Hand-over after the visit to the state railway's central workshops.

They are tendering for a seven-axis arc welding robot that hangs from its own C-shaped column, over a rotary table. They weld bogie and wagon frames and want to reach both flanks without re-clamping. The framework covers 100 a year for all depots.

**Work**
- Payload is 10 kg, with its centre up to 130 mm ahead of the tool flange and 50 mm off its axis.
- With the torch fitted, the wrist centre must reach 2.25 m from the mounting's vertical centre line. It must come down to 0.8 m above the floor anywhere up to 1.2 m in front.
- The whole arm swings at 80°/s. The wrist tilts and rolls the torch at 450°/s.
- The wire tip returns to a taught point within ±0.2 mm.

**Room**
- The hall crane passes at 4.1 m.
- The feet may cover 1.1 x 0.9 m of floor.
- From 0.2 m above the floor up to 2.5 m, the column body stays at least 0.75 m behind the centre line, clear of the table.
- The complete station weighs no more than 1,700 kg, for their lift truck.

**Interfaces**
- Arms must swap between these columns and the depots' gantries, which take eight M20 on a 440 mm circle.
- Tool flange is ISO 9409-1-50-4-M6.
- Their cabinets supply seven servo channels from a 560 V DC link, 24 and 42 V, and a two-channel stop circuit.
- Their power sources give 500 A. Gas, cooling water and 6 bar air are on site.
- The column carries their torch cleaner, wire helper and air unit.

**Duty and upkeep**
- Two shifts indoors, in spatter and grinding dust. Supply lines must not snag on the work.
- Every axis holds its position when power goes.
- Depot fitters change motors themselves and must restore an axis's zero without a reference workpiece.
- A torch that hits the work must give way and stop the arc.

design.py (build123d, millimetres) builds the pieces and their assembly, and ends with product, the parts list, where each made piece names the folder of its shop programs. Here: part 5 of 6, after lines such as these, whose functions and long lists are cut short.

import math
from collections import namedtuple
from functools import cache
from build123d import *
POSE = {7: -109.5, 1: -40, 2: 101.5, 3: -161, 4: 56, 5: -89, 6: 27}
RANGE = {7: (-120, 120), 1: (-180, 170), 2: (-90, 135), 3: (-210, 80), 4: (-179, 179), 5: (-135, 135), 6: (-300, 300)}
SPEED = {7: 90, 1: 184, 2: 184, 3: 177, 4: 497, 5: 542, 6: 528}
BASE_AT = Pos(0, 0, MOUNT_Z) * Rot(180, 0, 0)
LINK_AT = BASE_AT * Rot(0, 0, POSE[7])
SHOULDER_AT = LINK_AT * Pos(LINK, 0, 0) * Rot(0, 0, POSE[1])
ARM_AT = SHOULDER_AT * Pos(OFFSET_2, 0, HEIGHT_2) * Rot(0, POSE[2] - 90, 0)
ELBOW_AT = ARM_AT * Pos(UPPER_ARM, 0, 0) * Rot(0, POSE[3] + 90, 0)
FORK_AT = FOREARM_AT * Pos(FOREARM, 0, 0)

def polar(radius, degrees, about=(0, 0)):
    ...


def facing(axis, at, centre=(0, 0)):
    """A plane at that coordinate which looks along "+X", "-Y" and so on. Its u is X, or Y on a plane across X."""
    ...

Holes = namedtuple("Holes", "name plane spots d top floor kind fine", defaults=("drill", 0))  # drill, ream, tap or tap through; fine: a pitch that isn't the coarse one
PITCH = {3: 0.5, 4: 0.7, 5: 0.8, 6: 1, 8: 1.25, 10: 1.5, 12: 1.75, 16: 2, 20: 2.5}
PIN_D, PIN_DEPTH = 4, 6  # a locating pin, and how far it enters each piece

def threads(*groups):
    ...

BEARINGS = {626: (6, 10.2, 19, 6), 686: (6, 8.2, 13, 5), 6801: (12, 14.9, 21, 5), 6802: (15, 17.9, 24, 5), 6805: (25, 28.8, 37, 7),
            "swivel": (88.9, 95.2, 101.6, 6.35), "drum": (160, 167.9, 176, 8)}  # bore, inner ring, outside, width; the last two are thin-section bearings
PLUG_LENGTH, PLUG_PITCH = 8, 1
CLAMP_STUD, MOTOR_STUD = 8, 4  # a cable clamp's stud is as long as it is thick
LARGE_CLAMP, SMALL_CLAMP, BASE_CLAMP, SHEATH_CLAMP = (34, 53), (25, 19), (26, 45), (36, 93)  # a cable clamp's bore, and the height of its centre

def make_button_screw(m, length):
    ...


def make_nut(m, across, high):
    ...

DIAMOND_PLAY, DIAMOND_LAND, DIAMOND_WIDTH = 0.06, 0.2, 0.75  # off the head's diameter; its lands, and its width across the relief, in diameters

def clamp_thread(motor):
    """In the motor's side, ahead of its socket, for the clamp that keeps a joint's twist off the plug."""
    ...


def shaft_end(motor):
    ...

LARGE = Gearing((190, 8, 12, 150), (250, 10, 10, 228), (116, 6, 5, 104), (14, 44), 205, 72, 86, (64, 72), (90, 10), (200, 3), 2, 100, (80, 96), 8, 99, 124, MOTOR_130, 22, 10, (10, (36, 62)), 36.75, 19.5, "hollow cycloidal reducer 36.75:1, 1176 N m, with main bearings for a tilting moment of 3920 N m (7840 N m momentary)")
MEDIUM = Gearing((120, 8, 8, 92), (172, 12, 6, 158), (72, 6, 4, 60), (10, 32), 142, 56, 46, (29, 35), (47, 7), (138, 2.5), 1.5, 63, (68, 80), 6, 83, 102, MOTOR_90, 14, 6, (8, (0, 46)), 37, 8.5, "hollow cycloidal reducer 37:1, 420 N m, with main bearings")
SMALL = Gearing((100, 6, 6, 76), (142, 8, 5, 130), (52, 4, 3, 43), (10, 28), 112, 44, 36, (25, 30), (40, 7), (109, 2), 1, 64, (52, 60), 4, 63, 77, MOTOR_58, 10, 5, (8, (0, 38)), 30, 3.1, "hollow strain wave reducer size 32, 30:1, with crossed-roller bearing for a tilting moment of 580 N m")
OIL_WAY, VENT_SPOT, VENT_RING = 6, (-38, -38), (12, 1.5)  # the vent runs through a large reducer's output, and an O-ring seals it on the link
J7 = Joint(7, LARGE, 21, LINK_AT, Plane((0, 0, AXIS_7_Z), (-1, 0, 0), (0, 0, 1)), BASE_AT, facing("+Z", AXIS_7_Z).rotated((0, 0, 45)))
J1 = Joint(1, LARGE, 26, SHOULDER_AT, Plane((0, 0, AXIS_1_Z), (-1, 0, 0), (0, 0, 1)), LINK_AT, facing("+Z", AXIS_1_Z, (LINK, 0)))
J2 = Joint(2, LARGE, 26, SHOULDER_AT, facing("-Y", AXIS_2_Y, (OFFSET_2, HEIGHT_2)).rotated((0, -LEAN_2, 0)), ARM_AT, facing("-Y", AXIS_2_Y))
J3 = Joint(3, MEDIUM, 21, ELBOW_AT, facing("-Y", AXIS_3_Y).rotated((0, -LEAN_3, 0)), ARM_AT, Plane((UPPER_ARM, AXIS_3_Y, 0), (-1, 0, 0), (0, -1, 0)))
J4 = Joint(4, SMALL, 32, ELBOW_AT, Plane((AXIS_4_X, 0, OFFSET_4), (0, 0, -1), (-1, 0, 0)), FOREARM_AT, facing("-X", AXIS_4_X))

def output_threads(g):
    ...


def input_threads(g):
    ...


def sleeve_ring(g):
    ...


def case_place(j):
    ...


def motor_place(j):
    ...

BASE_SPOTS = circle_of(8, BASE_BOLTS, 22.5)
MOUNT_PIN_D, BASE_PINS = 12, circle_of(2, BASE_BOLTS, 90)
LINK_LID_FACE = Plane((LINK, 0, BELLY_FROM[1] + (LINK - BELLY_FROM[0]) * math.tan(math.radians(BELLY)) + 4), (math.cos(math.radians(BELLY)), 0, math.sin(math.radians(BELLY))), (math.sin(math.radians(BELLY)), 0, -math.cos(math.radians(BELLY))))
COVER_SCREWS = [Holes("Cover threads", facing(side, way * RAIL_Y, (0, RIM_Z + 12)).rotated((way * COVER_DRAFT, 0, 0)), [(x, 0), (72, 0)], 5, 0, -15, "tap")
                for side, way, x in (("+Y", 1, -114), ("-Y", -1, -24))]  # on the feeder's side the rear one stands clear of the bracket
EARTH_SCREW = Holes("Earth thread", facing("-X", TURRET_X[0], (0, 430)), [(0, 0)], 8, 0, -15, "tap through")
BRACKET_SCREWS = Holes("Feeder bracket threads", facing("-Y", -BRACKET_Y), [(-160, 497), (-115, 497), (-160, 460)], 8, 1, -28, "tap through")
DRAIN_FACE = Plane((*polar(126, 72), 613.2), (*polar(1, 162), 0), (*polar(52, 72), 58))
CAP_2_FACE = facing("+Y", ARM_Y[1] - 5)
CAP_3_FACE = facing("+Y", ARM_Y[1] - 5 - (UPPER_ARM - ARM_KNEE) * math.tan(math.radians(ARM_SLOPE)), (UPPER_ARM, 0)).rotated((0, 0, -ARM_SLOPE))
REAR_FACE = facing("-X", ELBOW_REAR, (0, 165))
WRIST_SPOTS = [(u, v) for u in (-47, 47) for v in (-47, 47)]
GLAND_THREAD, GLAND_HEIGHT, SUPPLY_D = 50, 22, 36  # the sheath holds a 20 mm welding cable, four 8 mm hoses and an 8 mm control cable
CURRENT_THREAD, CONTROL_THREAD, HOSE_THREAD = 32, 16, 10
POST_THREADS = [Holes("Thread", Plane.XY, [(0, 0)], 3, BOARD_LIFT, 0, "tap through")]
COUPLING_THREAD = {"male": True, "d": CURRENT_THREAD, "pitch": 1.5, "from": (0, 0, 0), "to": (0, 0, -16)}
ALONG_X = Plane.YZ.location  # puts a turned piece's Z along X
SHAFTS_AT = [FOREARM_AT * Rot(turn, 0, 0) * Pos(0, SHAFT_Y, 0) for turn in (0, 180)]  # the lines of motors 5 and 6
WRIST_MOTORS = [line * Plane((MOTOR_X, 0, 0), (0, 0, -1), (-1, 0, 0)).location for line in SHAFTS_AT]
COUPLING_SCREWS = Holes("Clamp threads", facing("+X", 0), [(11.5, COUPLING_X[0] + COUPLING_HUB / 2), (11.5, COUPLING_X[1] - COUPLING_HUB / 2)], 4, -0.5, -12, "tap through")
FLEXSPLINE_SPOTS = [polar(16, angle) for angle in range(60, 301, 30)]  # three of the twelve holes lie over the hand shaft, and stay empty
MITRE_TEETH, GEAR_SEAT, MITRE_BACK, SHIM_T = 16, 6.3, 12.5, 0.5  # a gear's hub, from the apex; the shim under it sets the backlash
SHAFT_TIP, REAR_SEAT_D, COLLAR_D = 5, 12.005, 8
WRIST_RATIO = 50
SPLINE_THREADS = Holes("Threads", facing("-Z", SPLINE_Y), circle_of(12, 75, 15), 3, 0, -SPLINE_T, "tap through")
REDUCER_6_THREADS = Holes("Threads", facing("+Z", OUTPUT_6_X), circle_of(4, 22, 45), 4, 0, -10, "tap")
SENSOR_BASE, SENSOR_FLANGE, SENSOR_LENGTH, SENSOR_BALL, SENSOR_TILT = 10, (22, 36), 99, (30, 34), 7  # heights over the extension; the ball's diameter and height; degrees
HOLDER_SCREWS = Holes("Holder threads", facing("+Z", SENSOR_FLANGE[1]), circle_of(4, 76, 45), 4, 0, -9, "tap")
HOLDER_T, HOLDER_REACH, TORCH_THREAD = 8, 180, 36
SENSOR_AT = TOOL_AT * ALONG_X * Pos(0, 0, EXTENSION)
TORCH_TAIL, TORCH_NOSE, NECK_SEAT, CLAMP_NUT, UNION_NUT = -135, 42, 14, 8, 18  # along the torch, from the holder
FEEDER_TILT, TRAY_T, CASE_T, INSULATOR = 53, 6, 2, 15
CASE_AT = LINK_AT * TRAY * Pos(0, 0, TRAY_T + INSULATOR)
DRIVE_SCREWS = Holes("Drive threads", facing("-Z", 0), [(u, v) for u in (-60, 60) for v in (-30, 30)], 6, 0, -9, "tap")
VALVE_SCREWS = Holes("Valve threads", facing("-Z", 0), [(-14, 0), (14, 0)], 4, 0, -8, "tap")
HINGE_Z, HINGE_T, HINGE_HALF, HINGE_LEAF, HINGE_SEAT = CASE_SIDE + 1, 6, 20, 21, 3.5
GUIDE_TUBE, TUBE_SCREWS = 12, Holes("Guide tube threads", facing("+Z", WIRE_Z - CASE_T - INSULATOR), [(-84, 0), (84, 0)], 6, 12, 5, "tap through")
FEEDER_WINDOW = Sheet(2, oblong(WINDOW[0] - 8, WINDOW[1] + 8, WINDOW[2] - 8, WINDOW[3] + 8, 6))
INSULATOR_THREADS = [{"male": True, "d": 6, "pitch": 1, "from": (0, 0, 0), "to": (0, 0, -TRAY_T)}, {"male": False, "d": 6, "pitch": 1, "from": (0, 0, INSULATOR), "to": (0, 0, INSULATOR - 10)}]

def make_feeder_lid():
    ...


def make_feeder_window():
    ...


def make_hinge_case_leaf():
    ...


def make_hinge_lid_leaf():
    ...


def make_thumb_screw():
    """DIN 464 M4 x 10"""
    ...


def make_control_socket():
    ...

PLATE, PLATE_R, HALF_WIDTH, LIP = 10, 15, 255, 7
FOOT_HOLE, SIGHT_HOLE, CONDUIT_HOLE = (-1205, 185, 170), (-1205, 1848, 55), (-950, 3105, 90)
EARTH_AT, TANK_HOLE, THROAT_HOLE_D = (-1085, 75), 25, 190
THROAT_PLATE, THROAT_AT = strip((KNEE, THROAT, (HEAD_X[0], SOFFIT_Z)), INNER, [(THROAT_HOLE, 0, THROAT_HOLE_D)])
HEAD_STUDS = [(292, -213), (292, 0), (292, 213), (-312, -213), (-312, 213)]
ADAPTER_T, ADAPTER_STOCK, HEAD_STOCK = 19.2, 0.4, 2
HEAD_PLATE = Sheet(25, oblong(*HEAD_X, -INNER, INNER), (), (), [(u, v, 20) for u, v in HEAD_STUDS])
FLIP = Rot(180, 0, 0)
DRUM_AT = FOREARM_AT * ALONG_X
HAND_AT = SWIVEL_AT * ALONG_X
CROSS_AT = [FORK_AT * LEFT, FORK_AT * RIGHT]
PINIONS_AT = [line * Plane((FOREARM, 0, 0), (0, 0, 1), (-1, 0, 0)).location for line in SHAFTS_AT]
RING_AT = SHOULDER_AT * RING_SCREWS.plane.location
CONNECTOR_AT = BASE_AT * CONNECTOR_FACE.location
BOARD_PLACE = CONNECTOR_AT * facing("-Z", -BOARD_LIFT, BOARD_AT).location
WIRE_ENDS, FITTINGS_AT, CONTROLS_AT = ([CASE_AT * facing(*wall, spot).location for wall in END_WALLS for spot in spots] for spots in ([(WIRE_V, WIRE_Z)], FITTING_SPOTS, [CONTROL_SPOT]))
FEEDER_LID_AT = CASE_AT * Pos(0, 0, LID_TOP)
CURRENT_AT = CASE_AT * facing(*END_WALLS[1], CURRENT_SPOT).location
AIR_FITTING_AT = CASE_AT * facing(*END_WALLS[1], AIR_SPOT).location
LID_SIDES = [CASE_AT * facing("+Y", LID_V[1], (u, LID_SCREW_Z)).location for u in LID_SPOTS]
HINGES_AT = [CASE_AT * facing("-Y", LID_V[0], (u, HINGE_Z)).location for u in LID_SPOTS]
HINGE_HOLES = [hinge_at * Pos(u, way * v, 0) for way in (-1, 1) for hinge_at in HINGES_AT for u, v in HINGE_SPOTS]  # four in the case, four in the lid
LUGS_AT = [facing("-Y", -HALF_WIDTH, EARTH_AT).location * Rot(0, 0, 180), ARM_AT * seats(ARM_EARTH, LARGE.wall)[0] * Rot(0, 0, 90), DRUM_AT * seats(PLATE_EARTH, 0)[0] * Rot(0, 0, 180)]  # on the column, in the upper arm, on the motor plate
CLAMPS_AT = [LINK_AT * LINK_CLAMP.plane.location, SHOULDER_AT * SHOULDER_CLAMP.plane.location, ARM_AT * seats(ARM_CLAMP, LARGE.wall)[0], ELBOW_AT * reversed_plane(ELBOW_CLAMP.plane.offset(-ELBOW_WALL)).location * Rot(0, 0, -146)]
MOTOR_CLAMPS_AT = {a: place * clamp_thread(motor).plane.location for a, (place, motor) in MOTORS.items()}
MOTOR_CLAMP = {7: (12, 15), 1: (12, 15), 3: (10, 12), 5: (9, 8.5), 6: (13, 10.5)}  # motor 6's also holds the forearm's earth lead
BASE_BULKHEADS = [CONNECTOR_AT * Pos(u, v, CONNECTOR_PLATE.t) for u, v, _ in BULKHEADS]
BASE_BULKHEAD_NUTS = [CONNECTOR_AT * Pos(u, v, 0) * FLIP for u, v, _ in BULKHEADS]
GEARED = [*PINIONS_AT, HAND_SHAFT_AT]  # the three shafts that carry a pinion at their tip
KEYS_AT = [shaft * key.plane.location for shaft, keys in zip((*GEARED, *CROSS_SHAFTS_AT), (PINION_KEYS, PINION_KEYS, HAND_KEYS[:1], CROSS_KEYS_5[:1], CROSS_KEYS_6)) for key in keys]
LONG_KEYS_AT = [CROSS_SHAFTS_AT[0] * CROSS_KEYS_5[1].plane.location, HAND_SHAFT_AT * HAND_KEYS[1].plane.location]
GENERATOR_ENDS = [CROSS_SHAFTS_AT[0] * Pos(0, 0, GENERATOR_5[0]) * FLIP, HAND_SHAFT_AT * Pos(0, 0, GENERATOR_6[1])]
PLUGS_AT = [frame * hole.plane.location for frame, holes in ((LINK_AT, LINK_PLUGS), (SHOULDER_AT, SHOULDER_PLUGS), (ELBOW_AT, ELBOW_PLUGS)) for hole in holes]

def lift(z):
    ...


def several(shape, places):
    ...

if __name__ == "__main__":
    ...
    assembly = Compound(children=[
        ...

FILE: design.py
        *several(make_nut(HOSE_THREAD, 16, 5), [*(at * lift(-CASE_T) * FLIP for at in (*FITTINGS_AT, AIR_FITTING_AT)), *BASE_BULKHEAD_NUTS[2:]]),  # Fitting nut
        *several(make_control_socket(), [*CONTROLS_AT, BASE_BULKHEADS[1]]),  # Control socket
        *several(make_nut(CONTROL_THREAD, 24, 8), [*(at * lift(-CASE_T) * FLIP for at in CONTROLS_AT), BASE_BULKHEAD_NUTS[1]]),  # Control socket nut
        FEEDER_LID_AT * make_feeder_lid(),  # Feeder lid
        FEEDER_LID_AT * lift(-FEEDER_WINDOW.t) * make_feeder_window(),  # Feeder window
        *several(make_hinge_case_leaf(), HINGES_AT),  # Hinge case leaf
        *several(make_hinge_lid_leaf(), HINGES_AT),  # Hinge lid leaf

        *several(make_button_screw(4, 8), [hole * lift(HINGE_SEAT) for hole in HINGE_HOLES]),  # Hinge screw
        *several(make_thumb_screw(), LID_SIDES),  # Feeder lid screw
    ])

    ORANGE, GREY, DARK, LIGHT = "#e8560f paint", "#4a4b4d paint", "#303235 paint", "#8b8e92 paint"
    STEEL, ALUMINIUM, SHEET_ALUMINIUM, GEAR_STEEL = "mild steel S235", "aluminium 6061-T6", "aluminium 5052-H32", "case-hardening steel 16MnCr5"
    SIZE = {7: ("Large", 1), 1: ("Large", 2), 2: ("Large", 3), 3: ("Medium", 1), 4: ("Small", 1)}  # each hollow joint's set of pieces
    PINION = {7: "Link pinion-1", 1: "Shoulder pinion-1", 2: "Shoulder pinion-2", 3: "Elbow pinion-1", 4: "Forearm pinion-1"}
    HOLLOW = (J7, J1, J2, J3, J4)
    MOTOR_PARTS = {"housing": 0.22, "stator": 0.42, "rotor": 0.22, "brake": 0.1, "encoder": 0.04}  # shares of the mass

    def made(material, finish, *names):
        return {name: {"folder": name.lower().replace(" ", "_"), "material": material, "finish": finish} for name in names}

    def standard(code, *names, finish="blackened steel"):
        return {name: {"bought": code, "finish": finish} for name in names}

    def bought(what, grams, finish, material="steel", tapped=()):
        return {"bought": what, "grams": round(grams, 1), "finish": finish, "material": material, **({"threads": list(tapped)} if tapped else {})}

    def screw_thread(d, pitch, start, end, male=True):
        return {"male": male, "d": d, "pitch": pitch, "from": (0, 0, start), "to": (0, 0, end)}

    def taper_plug(m):
        return bought(f"taper screw plug DIN 906 M{m} x {PLUG_PITCH}", m * m / 25, "blackened steel", tapped=[screw_thread(m, PLUG_PITCH, 0, -PLUG_LENGTH)])

    def diamond_pin(d, length):
        return bought(f"hardened and ground diamond dowel pin, head {d - DIAMOND_PLAY:g} x {length / 2:g}, shank {d} r6 x {length / 2:g}", d * d * length / 205, "steel")

    def cable_clamp(bore, height, stud=CLAMP_STUD):
        return bought(f"rubber-lined cable clamp {bore} mm with M{stud} stud", (1.2 * bore + 0.6 * height) * (stud / CLAMP_STUD) ** 2, "zinc steel", tapped=[screw_thread(stud, PITCH[stud], 0, -stud)])

    def thin_bearing(name, size, kind, grams):
        bore, _, outside, width = BEARINGS[size]
        return {f"{name} bearing {side} ring": bought(f"sealed thin-section {kind} {bore} x {outside} x {width}", grams / 2, "steel") for side in ("inner", "outer")}

    def drive_pieces(size, g):
        m = g.motor
        motor = f"AC servo motor, {m.frame} frame, 400 V {m.rating}, with FKM shaft seal, 24 V brake, multi-turn encoder and thermal protector"
        return {
            **{f"{size} motor {part}": bought(motor, 1000 * m.kg * share, "copper" if part == "stator" else "steel" if part in ("rotor", "brake") else "black paint", "aluminium" if part in ("housing", "encoder") else "steel",
                                              tapped={"rotor": threads(shaft_end(m)), "housing": threads(clamp_thread(m))}.get(part, ())) for part, share in MOTOR_PARTS.items()},
            f"{size} reducer case": bought(g.name, 400 * g.kg, "blackened steel"),
            f"{size} reducer output": bought(g.name, 550 * g.kg, "steel", tapped=threads(output_threads(g))),
            f"{size} reducer input": bought(g.name, 50 * g.kg, "steel", tapped=threads(input_threads(g))),
            f"{size} lip seal": bought(f"radial lip seal {g.sleeve[1]} x {g.seal[0]} x {g.seal[1]}", g.seal[0] / 3, "black rubber", "rubber FKM"),
            f"{size} case O-ring": {"bought": "ORING {}x{}".format(*g.o_ring), "material": "rubber FKM"},
            f"{size} sleeve O-ring": {"bought": "ORING {}x{}".format(*sleeve_ring(g)), "material": "rubber FKM"},
            f"{size} motor O-ring": {"bought": "ORING {}x{}".format(*m.o_ring), "material": "rubber FKM"},
            f"{size} pinion washer": bought("washer DIN 9021 {} x {} x {}".format(*m.washer), m.washer[1] ** 2 * m.washer[2] / 185, "zinc steel"),
            f"{size} dowel": diamond_pin(g.dowel, 2 * g.dowel),
            f"{size} oil plug": taper_plug(g.ports[0]),
            **made("steel C45", "steel", f"{size} sleeve"),
            **made(GEAR_STEEL, "steel", f"{size} wheel"),
        }

    CLEANER, HELPER, AIR_UNIT, TANK = "pneumatic torch cleaning station with cutter, 0.6 MPa, 24 V 5 W", "pneumatic feed helper, 0.6 MPa", "air service unit G1/2, 1 MPa", "air reservoir 2 l with blow-out valve, 1 MPa"
    CONNECTOR, TORCH, TORCH_NECK, HOSE_GUIDE = "heavy-duty hybrid connector pair with latch, 630 V 35 A", "water-cooled robot torch body, 550 A", "keyed water-cooled torch neck with union nut and nozzle, 550 A", "hose guide with spring sleeve"
    SWIVEL_REDUCER, HAND_REDUCER = "flat strain wave reducer, component set size 25, 85 x 17, 50:1, 27 N m", "strain wave reducer size 14, 50:1, with crossed-roller bearing"
    SENSOR, HINGE = "spring-loaded torch collision sensor, insulated, releasing at 15 N m and at 500 N along its axis, with a 24 V normally closed contact", "torque hinge 42 x 40, 0.8 N m"
    # Cap screws are class 10.9. Those of the drives and the wrist, the set screws, the wave generators' nuts and the overhead nuts are set with medium threadlocker, and the taper plugs with thread sealant.
    # The five gear chambers hold oil, which each motor's shaft seal keeps off its brake; the wrist is packed with grease, and its ball bearings are sealed.
    pieces = {
        **made(STEEL, GREY, "Feed side plate", "Cleaner side plate", "Knee plate", "Head side plate", "Tank side plate", "Front plate", "Rear plate", "Throat plate", "Roof plate", "Diaphragm", "Head plate", "Foot plate", "Floor duct"),
        **made(STEEL, DARK, "Adapter plate", "Blanking plate", "Connector plate", "Feeder bracket"),
        **made("ductile iron", DARK, "Base"),
        **made("cast iron", ORANGE, "Eccentric link"),
        **made("aluminium A356", ORANGE, "Shoulder", "Upper arm", "Elbow housing", "Forearm"),  # temper T6, from the foundry
        **made("ABS", "#3b3d40 plastic", "Link cover"),
        **made("PA12", "#3b3d40 plastic", "Rear cover"),
        **made(SHEET_ALUMINIUM, ORANGE, "Link lid"),
        **made(SHEET_ALUMINIUM, DARK, "Inspection lid", "Nose ring", "Feeder case"),
        **made(SHEET_ALUMINIUM, "#b9bbbd paint", "Feeder lid"),
        **made("acrylic", "#2a2420 plastic", "Feeder window"),
        **made("stainless steel 304", "stainless steel", "Reference plate", "Bearing retainer"),
        **made(ALUMINIUM, LIGHT, "Shoulder cap", "Elbow cap"),
        **made(ALUMINIUM, "aluminium", "Bright ring", "Motor drum", "Motor plate", "Steady post", "Shaft steady"),
        **made(ALUMINIUM, DARK, "Wrist fork", "Wrist swivel"),
        **made(ALUMINIUM, "black anodised aluminium", "Wrist cap"),
        **made(ALUMINIUM, "aluminium", "Torch extension"),
        **made("TPU", "#d9c27a plastic", "Buffer"),  # 55 Shore D
        **made(STEEL, "black paint", "Torch holder"),
        **made(GEAR_STEEL, "steel", "Link pinion", "Shoulder pinion", "Elbow pinion", "Forearm pinion"),
        **made("alloy steel 42CrMo4", "steel", "Pinion shaft", "Short cross shaft", "Long cross shaft", "Hand shaft"),
        **made("steel C45", "blackened steel", "Trunnion", "Pilot cup", "Spline carrier", "Tool flange"),
        **made("steel C45", "steel", "Bearing spacer", "Flexspline clamp"),
        **made("structural steel S355", "steel", "Long shaft"),
        **made("FR4", "green", "Brake board"),
        **drive_pieces("Large", LARGE), **drive_pieces("Medium", MEDIUM), **drive_pieces("Small", SMALL),
        "Swivel reducer case": bought(SWIVEL_REDUCER, 135, "steel", tapped=threads(SPLINE_THREADS)),
        "Swivel reducer output": bought(SWIVEL_REDUCER, 25, "steel"),
        "Swivel reducer input": bought(SWIVEL_REDUCER, 80, "steel"),
        **thin_bearing("Swivel", "swivel", "four-point ball bearing", 75), **thin_bearing("Drum", "drum", "radial ball bearing", 200),
        "Carrier pin": bought("extractable dowel pin 4 m6 x 32", 3, "steel"),
        "Diamond pin": diamond_pin(PIN_D, 2 * PIN_DEPTH),
        "Root pin": diamond_pin(PIN_D, 2 * PIN_DEPTH),
        "Tool dowel": diamond_pin(6, 12),
        "Diamond mount pin": diamond_pin(MOUNT_PIN_D, 2 * MOUNT_PIN_D),
        "Hand reducer case": bought(HAND_REDUCER, 260, "blackened steel"),
        "Hand reducer output": bought(HAND_REDUCER, 270, "steel", tapped=threads(REDUCER_6_THREADS)),
        "Hand reducer input": bought(HAND_REDUCER, 15, "steel"),
        "Mitre gear": bought("hardened mitre gear, module 1, 16 teeth, bore 6 H7 with keyway", 6, "steel"),
        "Parallel key": bought("parallel key DIN 6885 A 2 x 2 x 6", 0.2, "steel"), "Generator key": bought("parallel key DIN 6885 A 2 x 2 x 10", 0.3, "steel"),
        "Gear shim": bought(f"shim ring 6 x {COLLAR_D} x {SHIM_T}", 0.1, "steel"),
        "Shaft coupling": bought("bellows coupling 9 x 15 with clamp hubs and keyway, 10 N m", 55, "aluminium", "aluminium", threads(COUPLING_SCREWS)),
        **standard("BEARING 6805", "Trunnion bearing inner ring", "Trunnion bearing outer ring", finish="steel"),
        **standard("BEARING 6802", "Steady bearing inner ring", "Steady bearing outer ring", finish="steel"),
        **standard("BEARING 626", "Front bearing inner ring", "Front bearing outer ring", finish="steel"),
        **standard("BEARING 6801", "Rear bearing inner ring", "Rear bearing outer ring", finish="steel"),
        **standard("BEARING 686", "Cross bearing inner ring", "Cross bearing outer ring", finish="steel"),
        "Large vent plug": taper_plug(10), "Drain plug": taper_plug(10), "Casting plug": taper_plug(10), "Large vent O-ring": {"bought": "ORING {}x{}".format(*VENT_RING), "material": "rubber FKM"},
        "Large cable clamp": cable_clamp(*LARGE_CLAMP), "Small cable clamp": cable_clamp(*SMALL_CLAMP), "Base cable clamp": cable_clamp(*BASE_CLAMP), "Sheath clamp": cable_clamp(*SHEATH_CLAMP),
        **{f"{size} motor clamp": cable_clamp(*MOTOR_CLAMP[a], MOTOR_STUD) for size, a in (("Large", 7), ("Medium", 3), ("Small", 5), ("Wide", 6))},
        "Expansion pot": bought("clear oil expansion pot 55 cm3 with sintered breather, M10 x 1", 35, "clear", "PA6", [screw_thread(10, PLUG_PITCH, 0, -PLUG_LENGTH)]),
        "Motor socket": bought(CONNECTOR, 220, LIGHT, "aluminium"),
        "Motor plug": bought(CONNECTOR, 280, LIGHT, "aluminium"),
        "Coupling nut": bought("lock nut M32 x 1.5", 22, "brass", "brass", [screw_thread(32, 1.5, 0, 6, False)]),
        "Board post": bought("hexagon spacer M3 x 12", 2, "brass", "brass", threads(*POST_THREADS)),
        "Hose guide": bought(HOSE_GUIDE, 520, "black plastic", "aluminium"),
        "Hose guide sleeve": bought(HOSE_GUIDE, 480, "steel"),
        "Stop collar": bought("split stop collar for a 30 mm torch cable", 25, "black plastic", "PA6"),
        "Collision sensor": bought(SENSOR, 190, "aluminium", "aluminium"),
        "Collision sensor housing": bought(SENSOR, 490, "aluminium", "aluminium", threads(HOLDER_SCREWS)),
        "Collision sensor spring": bought(SENSOR, 100, "steel"),
        "Torch body": bought(TORCH, 460, "#9c3a32 paint", "brass", [screw_thread(TORCH_THREAD, 1.5, 0, TORCH_NOSE)]),
        "Torch handle": bought(TORCH, 180, "black plastic", "PA6"),
        "Torch clamp nut": bought(f"slotted lock nut M{TORCH_THREAD} x 1.5", 55, "blackened steel", tapped=[screw_thread(TORCH_THREAD, 1.5, 0, CLAMP_NUT, False)]),
        "Torch nut": bought(TORCH_NECK, 90, "#9c3a32 paint", "brass", [screw_thread(TORCH_THREAD, 1.5, 0, TORCH_NOSE + 4 - UNION_NUT, False)]),
        "Torch neck": bought(TORCH_NECK, 620, "#25272a paint", "copper"),
        "Gas nozzle": bought(TORCH_NECK, 90, "copper", "copper"),
        "Insulator": bought("stand-off insulator M6 x 15 with brass inserts", 12, "#7a2a1c plastic", "bakelite", INSULATOR_THREADS),
        "Wire drive": bought("four-roll wire drive with insulated geared motor and encoder, 42 V 100 W, 25 m/min", 3200, "aluminium", "aluminium", threads(DRIVE_SCREWS, TUBE_SCREWS)),
        "Gas valve": bought("shielding gas solenoid valve, 24 V 6 W, with blow-out inlet and check valves, 1 MPa", 280, "brass", "brass", threads(VALVE_SCREWS)),
        "Hinge case leaf": bought(HINGE, 30, "black paint", "zinc"), "Hinge lid leaf": bought(HINGE, 26, "black paint", "zinc"),
        "Feeder lid screw": bought("knurled thumb screw DIN 464 M4 x 10", 8, "zinc steel", tapped=[screw_thread(4, PITCH[4], 0, -10)]),
        "Torch socket": bought("insulated central torch socket, 600 A", 380, "#e2521a plastic", "brass", [COUPLING_THREAD]),
        "Current socket": bought("insulated welding cable socket with its plug, 120 mm2, 600 A", 420, "black plastic", "brass", [COUPLING_THREAD]),
        "Earth lug": bought("angled ring lug M8, 16 mm2", 7, "tin", "copper"), "Small earth lug": bought("angled ring lug M8, 4 to 6 mm2", 3, "tin", "copper"),
        **{f"{place} grommet": bought(f"edge-protecting grommet for a {hole} mm hole in {PLATE} mm plate", hole / 5, "black rubber", "rubber EPDM")
           for place, hole in (("Foot", FOOT_HOLE[2]), ("Conduit", CONDUIT_HOLE[2]), ("Throat", THROAT_HOLE_D), ("Tank", TANK_HOLE))},
        "Wire inlet": bought("insulated wire conduit quick coupling", 160, "brass", "brass", [COUPLING_THREAD]),
        "Hose fitting": bought("quick hose coupling M10", 25, "brass", "brass", [screw_thread(10, 1.5, 0, -10)]),
        "Control socket": bought("round connector M16, 12 poles, 60 V 6 A", 45, "nickel", "brass", [screw_thread(CONTROL_THREAD, 1.5, 0, -12)]),
        "Hose gland": bought(f"conduit gland M{GLAND_THREAD} with strain relief", 65, "black plastic", "PA6", [screw_thread(GLAND_THREAD, 1.5, 0, -12)]),
        "Gland nut": bought(f"lock nut M{GLAND_THREAD} x 1.5", 10, "black plastic", "PA6", [screw_thread(GLAND_THREAD, 1.5, 0, 6, False)]),
        "Cleaner frame": bought(CLEANER, 6500, "aluminium", "aluminium"),
        "Cleaner box": bought(CLEANER, 1800, "#c9cacb paint"),
        "Cleaner wire cutter": bought(CLEANER, 1900, DARK),
        "Cleaner tray": bought(CLEANER, 400, "#6b4f4a paint"),
        "Trunking": bought("cable trunking 50 x 42", 320, "#b5b7b9 plastic", "PVC"),
        "Setting pin": bought("tool-point setting pin", 700, "black paint"),
        "Wire helper": bought(HELPER, 4200, DARK, "aluminium"),
        "Wire helper box": bought(HELPER, 900, "#2b3350 plastic", "ABS"),
        "Air unit": bought(AIR_UNIT, 1300, "#c4c6c8 paint", "aluminium"),
        "Air unit knobs": bought(AIR_UNIT, 120, "black plastic", "PA6"),
        "Air tank": bought(TANK, 1900, "stainless steel"),
        "Air tank bracket": bought(TANK, 1600, DARK),
        "Spray bottle": bought("anti-spatter fluid, 2 l bottle", 2100, "#d5dde6 plastic", "HDPE"),
        **standard("ROD M20x90", "Head stud", finish="zinc steel"), **standard("ROD M20x70", "Base stud", finish="zinc steel"),
        "Anchor": {"bought": "ROD M20x65", "finish": "zinc steel", "hosted": True},  # 170 mm more of each is bonded into the cell's floor and not drawn
        **standard("ISO7089 M12", "Large output washer", finish="zinc steel"), **standard("ISO7089 M8", "Medium output washer", "Earth washer", finish="zinc steel"), **standard("CLINCH M4", "Clinch nut", finish="zinc steel"),
        **standard("ISO7089 M20", "Stud washer", finish="zinc steel"), **standard("ISO4032 M20", "Stud nut", finish="zinc steel"), **standard("ISO4035 M10", "Fitting nut", finish="zinc steel"), **standard("ISO4035 M16x1.5", "Control socket nut", finish="zinc steel"), **standard("ISO4017 M20x60", "Levelling screw", finish="zinc steel"),
        **standard("ISO2338 4x12", "Locating pin", finish="steel"), **standard("ISO2338 12x24", "Mount pin", finish="steel"),
        **standard("ISO7089 M5", "Generator washer", finish="steel"), **standard("ISO4035 M5", "Generator nut", finish="steel"),
        "Feeder case rivet": {"bought": "RIVET 4x4", "finish": "aluminium", "material": "aluminium"},
        **standard("ISO4026 M4x4", "Shaft set screw"), **standard("ISO4026 M5x4", "Fork plug"), **standard("ISO4026 M6x6", "Guide tube screw"), **standard("ISO4026 M12x12", "Lifting thread plug"),
        **standard("ISO4762 M3x10", "Small wheel screw", "Spline screw"), **standard("ISO4762 M4x8", "Socket screw"), **standard("ISO4762 M4x12", "Coupling clamp screw", "Medium wheel screw", "Swivel output screw"),
        **standard("ISO4762 M4x14", "Small motor screw", "Hand case screw", "Tool flange screw", "Holder screw"),
        **standard("ISO4762 M4x25", "Swivel case screw"), **standard("ISO4762 M5x14", "Large wheel screw"),
        **standard("ISO4762 M5x30", "Small case screw", "Bright ring screw", "Forearm screw"),
        **standard("ISO4762 M6x10", "Feeder case screw"), **standard("ISO4762 M6x12", "Duct screw"),
        **standard("ISO4762 M6x16", "Air unit screw", "Setting pin screw", "Hose guide screw", "Extension screw"),
        **standard("ISO4762 M6x20", "Medium motor screw", "Small output screw", "Fork screw", "Sensor screw"), **standard("ISO4762 M6x35", "Medium case screw"),
        **standard("ISO4762 M8x12", "Earth screw"), **standard("ISO4762 M8x16", "Helper screw", "Tank screw", "Feeder bracket screw"), **standard("ISO4762 M8x20", "Cleaner screw"),
        **standard("ISO4762 M8x25", "Large motor screw", "Medium output screw", "Steady screw"), **standard("ISO4762 M8x30", "Post screw"),
        **standard("ISO4762 M10x50", "Large case screw"), **standard("ISO4762 M12x40", "Large output screw"),
        **standard("ISO7380 M3x8", "Board screw"), **standard("ISO7380 M3x10", "Wrist cap screw"), **standard("ISO7380 M4x8", "Small pinion screw", "Hinge screw", "Gas valve screw"),
        **standard("ISO7380 M4x10", "Elbow cap screw", "Rear cover screw", "Inspection lid screw", "Nose ring screw", "Retainer screw"),
        **standard("ISO7380 M5x12", "Link lid screw", "Connector plate screw", "Shoulder cap screw"), **standard("ISO7380 M5x16", "Link cover screw"),
        **standard("ISO7380 M6x10", "Wire drive screw"), **standard("ISO7380 M6x12", "Trunking screw", "Medium pinion screw", "Reference plate screw"),
        **standard("ISO7380 M6x16", "Blanking screw"), **standard("ISO7380 M8x16", "Large pinion screw"), **standard("ISO7380 M10x40", "Buffer screw"),
    }
    for name, studs, top, floor in (("Head plate", HEAD_STUDS, HEAD_PLATE.t, HEAD_STOCK), ("Adapter plate", BASE_SPOTS, ADAPTER_STOCK + ADAPTER_T, ADAPTER_STOCK)):
        pieces[name]["threads"] = threads(Holes("Stud threads", Plane.XY, studs, 20, top, floor))

    def first(*names):
        return [f"{name}-1" for name in names]

    def numbers(name, count, start=1):
        return [f"{name}-{start + k}" for k in range(count)]

    def of(axis, name, count=1):
        """The copies of a piece that belong to one of the hollow joints."""
        size, k = SIZE[axis]
        return numbers(f"{size} {name}", count, count * (k - 1) + 1)

    def wrist_motor(k, *parts):
        return [f"Small motor {part}-{k + 2}" for part in parts]

    def ring_pair(bearing, k):
        return [f"{bearing} bearing inner ring-{k}", f"{bearing} bearing outer ring-{k}"]

    STATOR_PARTS = ("housing", "stator", "brake", "encoder")

    def on_housing(j):
        a, g = j.axis, j.gearing
        fixed = [copy for part in STATOR_PARTS for copy in of(a, f"motor {part}")]
        return [*fixed, *of(a, "motor screw", 4), *of(a, "motor O-ring"), *of(a, "reducer case"), *of(a, "case screw", g.case[1]), *of(a, "case O-ring"), *of(a, "lip seal"), *of(a, "oil plug", 2)]

    VENT = {7: ["Expansion pot-1"], 1: ["Expansion pot-2"], 2: ["Large vent plug-1"], 3: [], 4: []}
    ON_MOTOR = {7: "Large motor clamp-1", 1: "Large motor clamp-2", 3: "Medium motor clamp-1", 5: "Small motor clamp-1", 6: "Wide motor clamp-1"}

    def vent_ring(j):
        return of(j.axis, "vent O-ring") if j.gearing is LARGE else []

    def on_output(j):
        return [*of(j.axis, "reducer output"), *of(j.axis, "output screw", j.gearing.out[1]), *of(j.axis, "dowel"), *of(j.axis, "sleeve"), *of(j.axis, "sleeve O-ring"), *VENT[j.axis], *vent_ring(j)]

    FEEDER = [*first("Feeder case", "Wire drive", "Torch socket", "Wire inlet", "Current socket", "Gas valve"), *numbers("Clinch nut", 6), *numbers("Insulator", 8), *numbers("Feeder case screw", 4), *numbers("Wire drive screw", 4),
              *numbers("Hose fitting", 7), *numbers("Fitting nut", 7), *numbers("Control socket", 2), *numbers("Control socket nut", 2), *numbers("Coupling nut", 3), *numbers("Gas valve screw", 2),
              *numbers("Hinge case leaf", 2), *numbers("Hinge screw", 4), "Feeder bracket-1", *numbers("Feeder bracket screw", 3), *numbers("Feeder case rivet", 8), *numbers("Guide tube screw", 2)]
    bodies = {
        "column": ["Base-1"],
        "link": [*first("Eccentric link", "Link cover", "Hose gland", "Gland nut", "Link lid", "Earth washer", "Earth screw", "Large cable clamp"), *numbers("Link cover screw", 4), *numbers("Link lid screw", 6), *numbers("Casting plug", 2), *on_housing(J7), ON_MOTOR[7], *on_output(J1), *FEEDER],
        "shoulder": [*first("Shoulder", "Bright ring", "Reference plate"), *numbers("Drain plug", 2), "Large cable clamp-2", ON_MOTOR[1], *numbers("Bright ring screw", 4), *numbers("Reference plate screw", 2), *numbers("Casting plug", 2, 3), *on_housing(J1), *on_housing(J2)],
        "upper arm": [*first("Upper arm", "Shoulder cap", "Elbow cap"), *numbers("Shoulder cap screw", 3), *numbers("Elbow cap screw", 3), *numbers("Lifting thread plug", 2), *on_output(J2), *on_output(J3),
                      *numbers("Large output washer", 8), *numbers("Medium output washer", 8), "Small earth lug-1", "Earth screw-3", "Small cable clamp-1"],
        "elbow": [*first("Elbow housing", "Rear cover", "Inspection lid", "Nose ring", "Hose guide", "Hose guide sleeve", "Stop collar"), *numbers("Rear cover screw", 6), *numbers("Inspection lid screw", 4),
                  *numbers("Nose ring screw", 10), *numbers("Hose guide screw", 4), "Small cable clamp-2", ON_MOTOR[3], "Drum bearing outer ring-1", *numbers("Casting plug", 4, 5), *on_housing(J3), *on_housing(J4)],
        "forearm": [*first("Motor drum", "Motor plate", "Forearm", "Wrist fork", "Pilot cup", "Trunnion", "Trunnion bearing inner ring", "Swivel reducer case"), *on_output(J4), *wrist_motor(0, *STATOR_PARTS), *wrist_motor(1, *STATOR_PARTS),
                    *numbers("Small motor screw", 8, 5), *numbers("Forearm screw", 12), *numbers("Fork screw", 4), *numbers("Wrist cap", 2), *numbers("Wrist cap screw", 6), *numbers("Swivel case screw", 4),
                    *numbers("Front bearing outer ring", 2), *numbers("Rear bearing outer ring", 2), *numbers("Cross bearing outer ring", 4), *numbers("Locating pin", 4), "Small earth lug-2", "Earth screw-4",
                    *first("Drum bearing inner ring", "Spline carrier", "Swivel bearing inner ring"), *numbers("Root pin", 2), *numbers("Spline screw", 12), *numbers("Carrier pin", 2), *numbers("Fork plug", 2), "Locating pin-7", ON_MOTOR[5], ON_MOTOR[6],
                    *first("Steady post", "Post screw", "Shaft steady", "Steady screw", "Bearing retainer"), *numbers("Steady bearing outer ring", 2), *numbers("Retainer screw", 2)],
        "swivel": [*first("Wrist swivel", "Swivel reducer output", "Flexspline clamp", "Swivel bearing outer ring", "Trunnion bearing outer ring", "Hand reducer case"), "Front bearing outer ring-3", "Rear bearing outer ring-3",
                   *numbers("Swivel output screw", len(FLEXSPLINE_SPOTS)), *numbers("Hand case screw", 4)],
        "hand": [*first("Tool flange", "Hand reducer output", "Tool dowel", "Torch extension", "Collision sensor"), *numbers("Diamond pin", 2), *numbers("Tool flange screw", 4), *numbers("Extension screw", 4), *numbers("Sensor screw", 4)],
        "torch": [*first("Collision sensor housing", "Collision sensor spring", "Torch holder", "Torch body", "Torch handle", "Torch clamp nut", "Torch nut", "Torch neck", "Gas nozzle"), *numbers("Locating pin", 2, 5), *numbers("Diamond pin", 2, 3), *numbers("Holder screw", 4)],
        "feeder lid": [*first("Feeder lid", "Feeder window"), *numbers("Hinge lid leaf", 2), *numbers("Hinge screw", 4, 5), *numbers("Clinch nut", 4, 7)],
        **{f"lid screw {k}": [f"Feeder lid screw-{k}"] for k in (1, 2)},
        **{f"wheel {j.axis}": [*of(j.axis, "wheel"), *of(j.axis, "reducer input"), *of(j.axis, "wheel screw", j.gearing.hub[1])] for j in HOLLOW},
        **{f"rotor {j.axis}": [*of(j.axis, "motor rotor"), PINION[j.axis], *of(j.axis, "pinion washer"), *of(j.axis, "pinion screw")] for j in HOLLOW},
        **{f"rotor {5 + k}": [*wrist_motor(k, "rotor"), *numbers("Coupling clamp screw", 2, 1 + 2 * k), *(f"{name}-{k + 1}" for name in (
            "Shaft coupling", "Long shaft", "Shaft set screw", "Pinion shaft", "Mitre gear", "Parallel key", "Bearing spacer", "Front bearing inner ring", "Rear bearing inner ring", "Steady bearing inner ring"))] for k in (0, 1)},
        "cross shaft 5": [*first("Short cross shaft", "Swivel reducer input", "Cross bearing inner ring", "Gear shim", "Generator key", "Generator washer", "Generator nut"), "Cross bearing inner ring-4", "Mitre gear-3", "Parallel key-4", "Gear shim-4"],
        "cross shaft 6": ["Long cross shaft-1", *numbers("Mitre gear", 2, 4), *numbers("Cross bearing inner ring", 2, 2), *numbers("Gear shim", 2, 2), *numbers("Parallel key", 2, 5)],
        "hand shaft": [*first("Hand shaft", "Hand reducer input"), "Mitre gear-6", "Bearing spacer-3", "Front bearing inner ring-3", "Rear bearing inner ring-3", "Parallel key-3", "Generator key-2", "Generator washer-2", "Generator nut-2"],
    }

    def spot(frame, point=(0, 0, 0)):
        return list((frame * Pos(*point)).position)

    def heading(frame, way=(0, 0, 1)):
        return list((frame * Pos(*way)).position - frame.position)

    def pivot(name, carrier, body, frame):
        return {"name": name, "type": "hinge", "on": carrier, "moves": body, "at": spot(frame), "axis": heading(frame)}

    def axis(number, carrier, body, frame):
        return {**pivot(f"axis {number}", carrier, body, frame), "range": [end - POSE[number] for end in RANGE[number]]}

    HOUSING = {7: "link", 1: "shoulder", 2: "shoulder", 3: "elbow", 4: "elbow"}
    joints = [
        axis(7, "column", "link", case_place(J7)),
        axis(1, "link", "shoulder", case_place(J1)),
        axis(2, "shoulder", "upper arm", case_place(J2) * FLIP),
        axis(3, "upper arm", "elbow", case_place(J3) * FLIP),
        axis(4, "elbow", "forearm", case_place(J4) * FLIP),
        axis(5, "forearm", "swivel", CROSS_AT[0]),
        axis(6, "swivel", "hand", HAND_AT),
        *[pivot(f"wheel {j.axis}", HOUSING[j.axis], f"wheel {j.axis}", case_place(j)) for j in HOLLOW],
        *[pivot(f"rotor {j.axis}", HOUSING[j.axis], f"rotor {j.axis}", motor_place(j)) for j in HOLLOW],
        pivot("cross shaft 5", "forearm", "cross shaft 5", CROSS_AT[0]),
        pivot("hand shaft", "swivel", "hand shaft", HAND_AT),
        pivot("cross shaft 6", "forearm", "cross shaft 6", CROSS_AT[1]),
        *[pivot(f"rotor {5 + k}", "forearm", f"rotor {5 + k}", PINIONS_AT[k]) for k in (0, 1)],
        {**pivot("collision", "hand", "torch", SENSOR_AT * lift(SENSOR_BALL[1])), "type": "ball", "range": {way: [-SENSOR_TILT, SENSOR_TILT] for way in ("tilt", "lean", "turn")},
         "holds_by": first("Collision sensor", "Collision sensor housing")},
        *[{**pivot(f"lid screw {k + 1}", "link", f"lid screw {k + 1}", side), "type": "screw", "pitch": PITCH[4], "range": [0, 15 * 360], "comes_out": True} for k, side in enumerate(LID_SIDES)],
        {**pivot("feeder lid", "link", "feeder lid", HINGES_AT[0] * lift(HINGE_T) * Rot(0, 90, 0)), "range": [0, 180], "after": {f"lid screw {k}": 3 * 360 for k in (1, 2)}, "holds_by": first("Hinge case leaf", "Hinge lid leaf")},
    ]
    stops = [{"joint": "feeder lid", "at": 180, "between": first("Hinge lid leaf", "Hinge case leaf")}]
    couples = [
        *[{"follows": f"wheel {j.axis}", "drive": f"axis {j.axis}", "ratio": j.gearing.ratio * (-1 if j is J3 else 1), "between": [*of(j.axis, "reducer input"), *of(j.axis, "reducer output" if j in (J2, J4) else "reducer case")], "unit": True} for j in HOLLOW],
        *[{"follows": f"rotor {j.axis}", "drive": f"wheel {j.axis}", "ratio": -j.gearing.teeth / j.pinion, "between": [PINION[j.axis], *of(j.axis, "wheel")]} for j in HOLLOW],
        {"follows": "cross shaft 5", "drive": "axis 5", "ratio": -WRIST_RATIO, "between": first("Swivel reducer input", "Swivel reducer output"), "unit": True},
        {"follows": "rotor 5", "drive": "cross shaft 5", "ratio": 1, "between": ["Mitre gear-1", "Mitre gear-3"]},
        {"follows": "hand shaft", "drive": "axis 6", "ratio": -WRIST_RATIO, "between": first("Hand reducer input", "Hand reducer output"), "unit": True},
        {"follows": "cross shaft 6", "drive": "hand shaft", "ratio": -1, "between": ["Mitre gear-5", "Mitre gear-6"]},  # it also turns one to one with axis 5
        {"follows": "rotor 6", "drive": "cross shaft 6", "ratio": 1, "between": ["Mitre gear-2", "Mitre gear-4"]},
    ]
    TORQUE = {7: (1170, 2900), 1: (1070, 2900), 2: (1070, 2900), 3: (420, 1050), 4: (54, 100), 5: (27, 69), 6: (7, 23)}  # the lesser of motor and reducer
    DRIVEN_BY = {**{a: [*of(a, "motor stator"), *of(a, "motor rotor")] for a in SIZE}, **{5 + k: wrist_motor(k, "stator", "rotor") for k in (0, 1)}}
    drives = [{"joint": f"axis {a}", "by": DRIVEN_BY[a], "rated": rated, "peak": peak, "speed": SPEED[a], "brake": True, **({"with": "axis 5"} if a == 6 else {})} for a, (rated, peak) in TORQUE.items()]

    # The column's seams are MAG fillet welds, and ground butt welds between the side plates.
    SIDES = (["Feed side plate-1", "Knee plate-1", "Head side plate-1"], ["Cleaner side plate-1", "Knee plate-2", "Tank side plate-1"])
    welds = [pair for k, (low, knee, head) in enumerate(SIDES) for pair in (
        (low, knee), (knee, head), (low, "Front plate-1"), (low, "Rear plate-1"), (low, f"Foot plate-{k + 1}"), (knee, "Throat plate-1"), (knee, "Roof plate-1"), (head, "Roof plate-1"), (head, "Head plate-1"), (head, "Throat plate-1"),
        ("Front plate-1", f"Foot plate-{k + 1}"), ("Rear plate-1", f"Foot plate-{k + 1}"))]
    welds += [("Front plate-1", "Throat plate-1"), ("Throat plate-1", "Head plate-1"), ("Rear plate-1", "Roof plate-1")]
    welds += [(diaphragm, plate) for diaphragm in numbers("Diaphragm", 4) for plate in ("Feed side plate-1", "Front plate-1")]
    PINION_SHAFTS = [*numbers("Pinion shaft", 2), "Hand shaft-1"]
    presses = [  # the pressed outer rings of bearings are also set with retaining compound
        *[(*of(j.axis, "lip seal"), casting) for j, casting in zip(HOLLOW, first("Eccentric link", "Shoulder", "Shoulder", "Elbow housing", "Elbow housing"))],
        *[(*of(j.axis, "sleeve"), *of(j.axis, "reducer output")) for j in HOLLOW],
        *[(*of(j.axis, "dowel"), link) for j, link in zip(HOLLOW, first("Base", "Eccentric link", "Upper arm", "Upper arm", "Motor drum"))], ("Tool dowel-1", "Tool flange-1"),
        *zip(numbers("Locating pin", 7), first(*["Steady post"] * 4, *["Torch holder"] * 2, "Forearm")),  # m6 pins in H7 holes, drawn at their nominal size
        *zip(numbers("Diamond pin", 4), first("Tool flange", "Torch extension", *["Torch holder"] * 2)),
        *[(pin, "Motor plate-1") for pin in numbers("Root pin", 2)], *[(pin, "Spline carrier-1") for pin in numbers("Carrier pin", 2)],
        *[pair for pin in ("Mount pin", "Diamond mount pin") for pair in zip(numbers(pin, 2), first("Head plate", "Adapter plate"))],
        *zip(numbers("Clinch nut", 10), first(*["Feeder case"] * 6, *["Feeder lid"] * 4)),
        *[("Shaft steady-1", f"Steady bearing outer ring-{k}") for k in (1, 2)],
        *zip(first("Pilot cup", "Trunnion", "Trunnion"), numbers("Cross bearing outer ring", 3)),
        ("Wrist swivel-1", "Trunnion bearing outer ring-1"), ("Spline carrier-1", "Swivel bearing inner ring-1"), ("Motor drum-1", "Drum bearing inner ring-1"),
        *zip(first("Wrist fork", "Wrist fork", "Wrist swivel"), numbers("Rear bearing outer ring", 3)),
        *[(shaft, f"{bearing} bearing inner ring-{k + 1}") for bearing in ("Front", "Rear") for k, shaft in enumerate(PINION_SHAFTS)],
        *zip(first("Short cross shaft", "Long cross shaft", "Long cross shaft", "Short cross shaft"), numbers("Cross bearing inner ring", 4)),
        *zip([*PINION_SHAFTS[:2], *first("Short cross shaft", "Long cross shaft", "Long cross shaft", "Hand shaft")], numbers("Mitre gear", 6)),  # keys carry their torque
        *zip([*PINION_SHAFTS, *first("Short cross shaft", *["Long cross shaft"] * 2, "Short cross shaft", "Hand shaft")], [*numbers("Parallel key", 6), *numbers("Generator key", 2)]),  # P9 keyseats, drawn at their nominal size
    ]
    joins = [
        *[[*pair, "weld"] for pair in welds],
        *[[*pair, "press"] for pair in presses],
        *[[f"Shaft coupling-{k + 1}", shaft, "clamp"] for k in (0, 1) for shaft in (f"Long shaft-{k + 1}", *wrist_motor(k, "rotor"))],
        ["Spray bottle-1", "Foot plate-2", "rests"],
        ["Feeder window-1", "Feeder lid-1", "glue"],
        ["Swivel bearing outer ring-1", "Wrist swivel-1", "glue"],  # retaining compound, as a press fit would pinch so thin a ring
    ]

    WORLD = Location()

    def put(copies, frame=None, travel=40, way=(0, 0, 1)):
        """Copies that come in along the frame's Z, or another way in it."""
        copies = [copies] if isinstance(copies, str) else copies
        return {"put": copies} if frame is None else {"put": copies, "from": heading(frame, way), "travel": travel}

    def led(copy, frame, *moves):
        return {"put": [copy], "path": [heading(frame, move) for move in moves]}

    def group(name, *steps):
        return {"group": name, "steps": list(steps)}

    def motor_clamp(a):
        return [put(ON_MOTOR[a], MOTOR_CLAMPS_AT[a], 30)] if a in ON_MOTOR else []

    def drive_groups(j):
        a, g, at, back = j.axis, j.gearing, case_place(j), case_place(j) * FLIP
        return [
            # Reducer 4 is closed at the back: its sleeve is pushed home by a plate and six screws in the output's own threads.
            group(f"sleeve {a}", put(of(a, "sleeve")), put(of(a, "sleeve O-ring"), at, g.motor_z)),
            group(f"reducer {a}",
                  put([copy for part in ("case", "output", "input") for copy in of(a, f"reducer {part}")]),
                  put(f"@sleeve {a}", back, g.motor_z + 10), *(put(copy, back) for copy in vent_ring(j)),
                  put(of(a, "wheel"), at, 60), put(of(a, "wheel screw", g.hub[1]), at), put(of(a, "case O-ring"), at, g.motor_z)),
            group(f"motor {a}",
                  put([copy for part in MOTOR_PARTS for copy in of(a, f"motor {part}")]),
                  put(of(a, "motor O-ring"), back, 60), put(PINION[a], back), put(of(a, "pinion washer"), back), put(of(a, "pinion screw"), back), *motor_clamp(a)),
        ]

    def fit_drive(j, depth):
        a, g, at, back = j.axis, j.gearing, case_place(j), case_place(j) * FLIP
        return [
            put(of(a, "lip seal"), back, depth), put(f"@reducer {a}", back, depth), put(of(a, "case screw", g.case[1]), back, depth),
            put(of(a, "oil plug", 2), at, 260), put(f"@motor {a}", at, 260), put(of(a, "motor screw", 4), at, 260),
        ]

    def dowel(j):
        return put(of(j.axis, "dowel"), case_place(j))

    def bolt_on(j, what, depth, way=1):
        count, back = j.gearing.out[1], case_place(j) * FLIP
        washers = [put(numbers(f"{SIZE[j.axis][0]} output washer", count), back, depth)] if j in (J2, J3) else []
        return [put(what, case_place(j), 60, (0, 0, way)), *washers, put(of(j.axis, "output screw", count), back, depth), *(put(copy, back, depth) for copy in VENT[j.axis])]

    def fix(what, screws, frame, travel=40):
        return [put(what, frame, travel), put(screws, frame, travel)]

    def plugs(count, start):
        return [put(f"Casting plug-{k}", PLUGS_AT[k - 1], 30) for k in range(start, start + count)]

    def key(k):
        return put(f"Parallel key-{k}", KEYS_AT[k - 1], 12)

    def generator_nut(k):
        return fix(f"Generator washer-{k}", f"Generator nut-{k}", GENERATOR_ENDS[k - 1], 70)

    def pinion_group(k, gear):
        at = GEARED[k - 1]
        return group(f"pinion shaft {k}", put(PINION_SHAFTS[k - 1]), put(ring_pair("Rear", k), at, 60), put(ring_pair("Front", k), at * FLIP), put(f"Bearing spacer-{k}", at * FLIP), key(k), put(f"Mitre gear-{gear}", at * FLIP))

    def cross_shaft_group(k, shaft):
        at = CROSS_AT[k - 1]
        return group(f"cross shaft {k}", put(shaft), key(3 + k), put(f"Mitre gear-{k + 2}", at * FLIP), put(f"Gear shim-{k}", at * FLIP))

    LEFT_SIDE, RIGHT_SIDE = facing("+Y", 0).location, facing("-Y", 0).location
    order = [
        # the column is welded lying on its side
        put("Feed side plate-1"), put("Knee plate-1", LEFT_SIDE), put("Head side plate-1", LEFT_SIDE),
        put("Front plate-1", LEFT_SIDE), put(numbers("Diaphragm", 4), LEFT_SIDE, 520), put("Throat plate-1", LEFT_SIDE), put("Head plate-1", LEFT_SIDE),
        put("Cleaner side plate-1", LEFT_SIDE), put("Knee plate-2", LEFT_SIDE), put("Tank side plate-1", LEFT_SIDE),
        put("Rear plate-1", WORLD, 40, (-1, 0, 0)), put("Roof plate-1", WORLD), put(numbers("Foot plate", 2), FLIP),
        put(first("Foot grommet", "Conduit grommet"), RIGHT_SIDE, 20), put(["Foot grommet-2", "Tank grommet-1"], LEFT_SIDE, 20), put("Throat grommet-1", THROAT_AT, 20),
        put(numbers("Levelling screw", 4), WORLD, 80), put(numbers("Anchor", 10), WORLD, 80), put(numbers("Stud washer", 10), WORLD, 60), put(numbers("Stud nut", 10), WORLD, 60),
        put([*numbers("Head stud", 5), "Mount pin-1", "Diamond mount pin-1"], FLIP), put("Adapter plate-1", FLIP, 90), put(numbers("Stud washer", 5, 11), FLIP, 70), put(numbers("Stud nut", 5, 11), FLIP, 70), put([*numbers("Base stud", 8), "Mount pin-2", "Diamond mount pin-2"], FLIP),

        *[step for j in HOLLOW for step in drive_groups(j)],
        group("shoulder", put("Shoulder-1"), *plugs(2, 3), led("Large cable clamp-2", SHOULDER_AT, (0, 0, 14), (-170, 0, 0), (0, 0, 320)), *fit_drive(J1, 140), *fit_drive(J2, 140), *fix("Bright ring-1", numbers("Bright ring screw", 4), RING_AT, 60),
              put("Drain plug-1", SHOULDER_AT * DRAIN_FACE.location), put("Drain plug-2", SHOULDER_AT), *fix("Reference plate-1", numbers("Reference plate screw", 2), SHOULDER_AT)),
        group("steady", put("Shaft steady-1"), put(ring_pair("Steady", 1), DRUM_AT), put(ring_pair("Steady", 2), DRUM_AT)),
        group("steady post", put("Steady post-1"), put(numbers("Locating pin", 2), DRUM_AT * FLIP), put(numbers("Locating pin", 2, 3), DRUM_AT)),
        group("motor plate", put("Motor plate-1"), put("Root pin-1", DRUM_AT * FLIP), put("Root pin-2", DRUM_AT), put("@steady post", DRUM_AT), put("Post screw-1", DRUM_AT * FLIP), *fix("Small earth lug-2", "Earth screw-4", DRUM_AT * FLIP),
              *[step for k in (0, 1) for step in (*fix(wrist_motor(k, *MOTOR_PARTS), numbers("Small motor screw", 4, 5 + 4 * k), WRIST_MOTORS[k], 140), put(f"Shaft coupling-{k + 1}", DRUM_AT), put(f"Long shaft-{k + 1}", DRUM_AT),
                                                        put(numbers("Coupling clamp screw", 2, 1 + 2 * k), SHAFTS_AT[k], 20, (0, 1, 0)), *motor_clamp(5 + k))],
              put("@steady", DRUM_AT, 600), put("Steady screw-1", DRUM_AT, 600)),
        pinion_group(1, 1), pinion_group(2, 2), pinion_group(3, 6),
        group("spline carrier", put("Spline carrier-1"), put(ring_pair("Swivel", 1), CROSS_AT[1]), put("Swivel reducer case-1", CROSS_AT[0]), put(numbers("Spline screw", 12), CROSS_AT[1])),
        group("swivel", put("Wrist swivel-1"), put(ring_pair("Trunnion", 1), CROSS_AT[1]), put("Swivel reducer output-1", CROSS_AT[0]),
              *fix("Flexspline clamp-1", numbers("Swivel output screw", len(FLEXSPLINE_SPOTS)), CROSS_AT[0]), put("@spline carrier", CROSS_AT[0]), put("Swivel reducer input-1", CROSS_AT[0])),
        cross_shaft_group(1, "Short cross shaft-1"), cross_shaft_group(2, "Long cross shaft-1"),
        group("pilot cup", put("Pilot cup-1"), put(ring_pair("Cross", 1), CROSS_AT[0]), put("@cross shaft 1", CROSS_AT[0], 60), put(ring_pair("Cross", 4), CROSS_AT[0]),
              put("Gear shim-4", CROSS_AT[1]), put("Generator key-1", LONG_KEYS_AT[0], 12)),
        group("trunnion", put("Trunnion-1"), put(ring_pair("Cross", 2), CROSS_AT[1]), put("@cross shaft 2", CROSS_AT[1], 60), put(ring_pair("Cross", 3), CROSS_AT[1] * FLIP),
              put("Gear shim-3", CROSS_AT[1] * FLIP), key(6), put("Mitre gear-5", CROSS_AT[1] * FLIP)),
        group("tool flange", put("Tool flange-1"), put("Diamond pin-1", HAND_AT * FLIP), put("Tool dowel-1", HAND_AT)),
        group("wrist", put("Wrist fork-1"), *[put(f"Fork plug-{k + 1}", side) for k, side in enumerate(CROSS_AT)], put("@swivel", FORK_AT * ALONG_X, 130), put(numbers("Swivel case screw", 4), CROSS_AT[0]), put(numbers("Carrier pin", 2), CROSS_AT[0]), put("@pilot cup", CROSS_AT[0], 60), *generator_nut(1),
              put("@pinion shaft 3", HAND_AT, 70), put("Generator key-2", LONG_KEYS_AT[1], 12), *fix(first("Hand reducer case", "Hand reducer output", "Hand reducer input"), numbers("Hand case screw", 4), HAND_AT, 70),
              *generator_nut(2), *fix("@tool flange", numbers("Tool flange screw", 4), HAND_AT),
              put("@trunnion", CROSS_AT[1], 60), *[step for k in (0, 1) for step in fix(f"Wrist cap-{k + 1}", numbers("Wrist cap screw", 3, 1 + 3 * k), CROSS_AT[k])],
              put(["@pinion shaft 1", "@pinion shaft 2"], PINIONS_AT[0], 120), *fix("Bearing retainer-1", numbers("Retainer screw", 2), PINIONS_AT[0])),
        group("motor drum", put("Motor drum-1"), dowel(J4), put(ring_pair("Drum", 1), DRUM_AT * FLIP, 150)),
        group("forearm", put("Forearm-1"), put("Locating pin-7", DRUM_AT)),
        group("elbow", put("Elbow housing-1"), *plugs(4, 5), led("Small cable clamp-2", ELBOW_AT, (0, 58, 0), (-15, 0, 0), (0, 0, 230)), *fit_drive(J3, 120), *fit_drive(J4, 300), *bolt_on(J4, "@motor drum", 220, -1),
              put("@motor plate", DRUM_AT, 180), put("@forearm", DRUM_AT, 780), put(numbers("Forearm screw", 12), DRUM_AT, 60), *fix("Nose ring-1", numbers("Nose ring screw", 10), DRUM_AT, 760),
              put("@wrist", DRUM_AT, 60), *[led(f"Fork screw-{k + 1}", FORK_AT, (22, 0, 0), (0, 0, math.copysign(40, v))) for k, (_, v) in enumerate(WRIST_SPOTS)],
              *[put(f"Shaft set screw-{k + 1}", SHAFTS_AT[k], 40, (0, 1, 0)) for k in (0, 1)]),
        group("connector plate", put("Connector plate-1"),
              *[step for fittings, nuts in (("Current socket-2", "Coupling nut-4"), ("Control socket-3", "Control socket nut-3"), (numbers("Hose fitting", 4, 8), numbers("Fitting nut", 4, 8)))
                for step in (put(fittings, CONNECTOR_AT), put(nuts, BOARD_PLACE))],
              *fix([*numbers("Motor socket", 2), *numbers("Motor plug", 2)], numbers("Socket screw", 4), CONNECTOR_AT, 120),
              put(numbers("Board post", 4), BOARD_PLACE), put(numbers("Board screw", 4), CONNECTOR_AT), *fix("Brake board-1", numbers("Board screw", 4, 5), BOARD_PLACE)),
        group("upper arm", put("Upper arm-1"), dowel(J2), dowel(J3)),
        group("base", put("Base-1"), dowel(J7), *fix(numbers("Buffer", 2), numbers("Buffer screw", 2), BASE_AT, 50), put([*numbers("Base cable clamp", 2), "Sheath clamp-1"], BASE_AT * FLIP, 20)),
        group("link cover", put("Link cover-1"), put("Hose gland-1", LINK_AT), put("Gland nut-1", LINK_AT * FLIP, 200)),
        group("robot", put("Eccentric link-1"), dowel(J1), *plugs(2, 1), put("Large cable clamp-1", LINK_AT, 160), *fit_drive(J7, 150), *bolt_on(J7, "@base", 300, -1), *bolt_on(J1, "@shoulder", 220),
              *bolt_on(J2, "@upper arm", 90, -1), *bolt_on(J3, "@elbow", 90), *fix("Small earth lug-1", "Earth screw-3", LUGS_AT[1], 60), put("Small cable clamp-1", CLAMPS_AT[2], 60),
              *fix("@connector plate", numbers("Connector plate screw", 6), CONNECTOR_AT, 50), *fix("Link lid-1", numbers("Link lid screw", 6), LINK_AT * LINK_LID_FACE.location, 20),
              *fix("Shoulder cap-1", numbers("Shoulder cap screw", 3), ARM_AT * CAP_2_FACE.location), *fix("Elbow cap-1", numbers("Elbow cap screw", 3), ARM_AT * CAP_3_FACE.location),
              put(numbers("Lifting thread plug", 2), ARM_AT * CAP_2_FACE.location),
              *fix("Rear cover-1", numbers("Rear cover screw", 6), ELBOW_AT * REAR_FACE.location), *fix("Inspection lid-1", numbers("Inspection lid screw", 4), ELBOW_AT),
              put("@link cover", LINK_AT, 160), *[put(numbers("Link cover screw", 2, 1 + 2 * k), LINK_AT * holes.plane.location) for k, holes in enumerate(COVER_SCREWS)],
              *fix("Earth washer-1", "Earth screw-1", LINK_AT * EARTH_SCREW.plane.location)),
        put("@robot", FLIP, 80),
        *[led(f"Stud {name}-{16 + k}", BASE_AT, (0, 0, off), (*polar(70, 22.5 + 45 * k), 0)) for name, off in (("washer", 27.5), ("nut", 24.5)) for k in range(len(BASE_SPOTS))],

        group("feeder lid", put("Feeder lid-1"), put("Feeder window-1", CASE_AT * FLIP, 140), put(numbers("Clinch nut", 4, 7), HINGES_AT[0] * FLIP, 20)),
        group("wire drive", put("Wire drive-1"), put(numbers("Insulator", 4, 5), CASE_AT * FLIP)),
        group("feeder case", put("Feeder case-1"), put(numbers("Feeder case rivet", 4), CASE_AT, 12, (0, 1, 0)), put(numbers("Feeder case rivet", 4, 5), CASE_AT, 12, (0, -1, 0)),
              put(numbers("Clinch nut", 2), LID_SIDES[0] * FLIP, 20), put(numbers("Clinch nut", 4, 3), HINGES_AT[0] * FLIP, 20),
              put(["@wire drive", "Gas valve-1"], CASE_AT, 200), put([*numbers("Wire drive screw", 4), *numbers("Gas valve screw", 2)], CASE_AT * FLIP),
              put("Hose fitting-7", AIR_FITTING_AT), led("Fitting nut-7", CASE_AT, (22, 0, 0), (0, 0, 190)),
              *[step for k, (name, end) in enumerate(zip(("Torch socket-1", "Wire inlet-1"), WIRE_ENDS)) for step in (
                  put([*numbers("Hose fitting", 3, 1 + 3 * k), f"Control socket-{k + 1}"], end), *(led(nut, CASE_AT, (44 * k - 22, 0, 0), (0, 0, 150)) for nut in (*numbers("Fitting nut", 3, 1 + 3 * k), f"Control socket nut-{k + 1}")),
                  led(f"Coupling nut-{k + 1}", CASE_AT, (44 * k - 22, 0, 0), (0, 0, 70)), put(name, end, 100))],
              put(numbers("Guide tube screw", 2), CASE_AT), led("Coupling nut-3", CASE_AT, (22, 0, 0), (0, 0, 70)), put("Current socket-1", CURRENT_AT, 60)),
        *fix("Feeder bracket-1", numbers("Feeder bracket screw", 3), LINK_AT * BRACKET_SCREWS.plane.location), put(numbers("Insulator", 4), CASE_AT, 20),
        put("@feeder case", CASE_AT, 20), put(numbers("Feeder case screw", 4), CASE_AT, 200), put("@feeder lid", CASE_AT, 140),
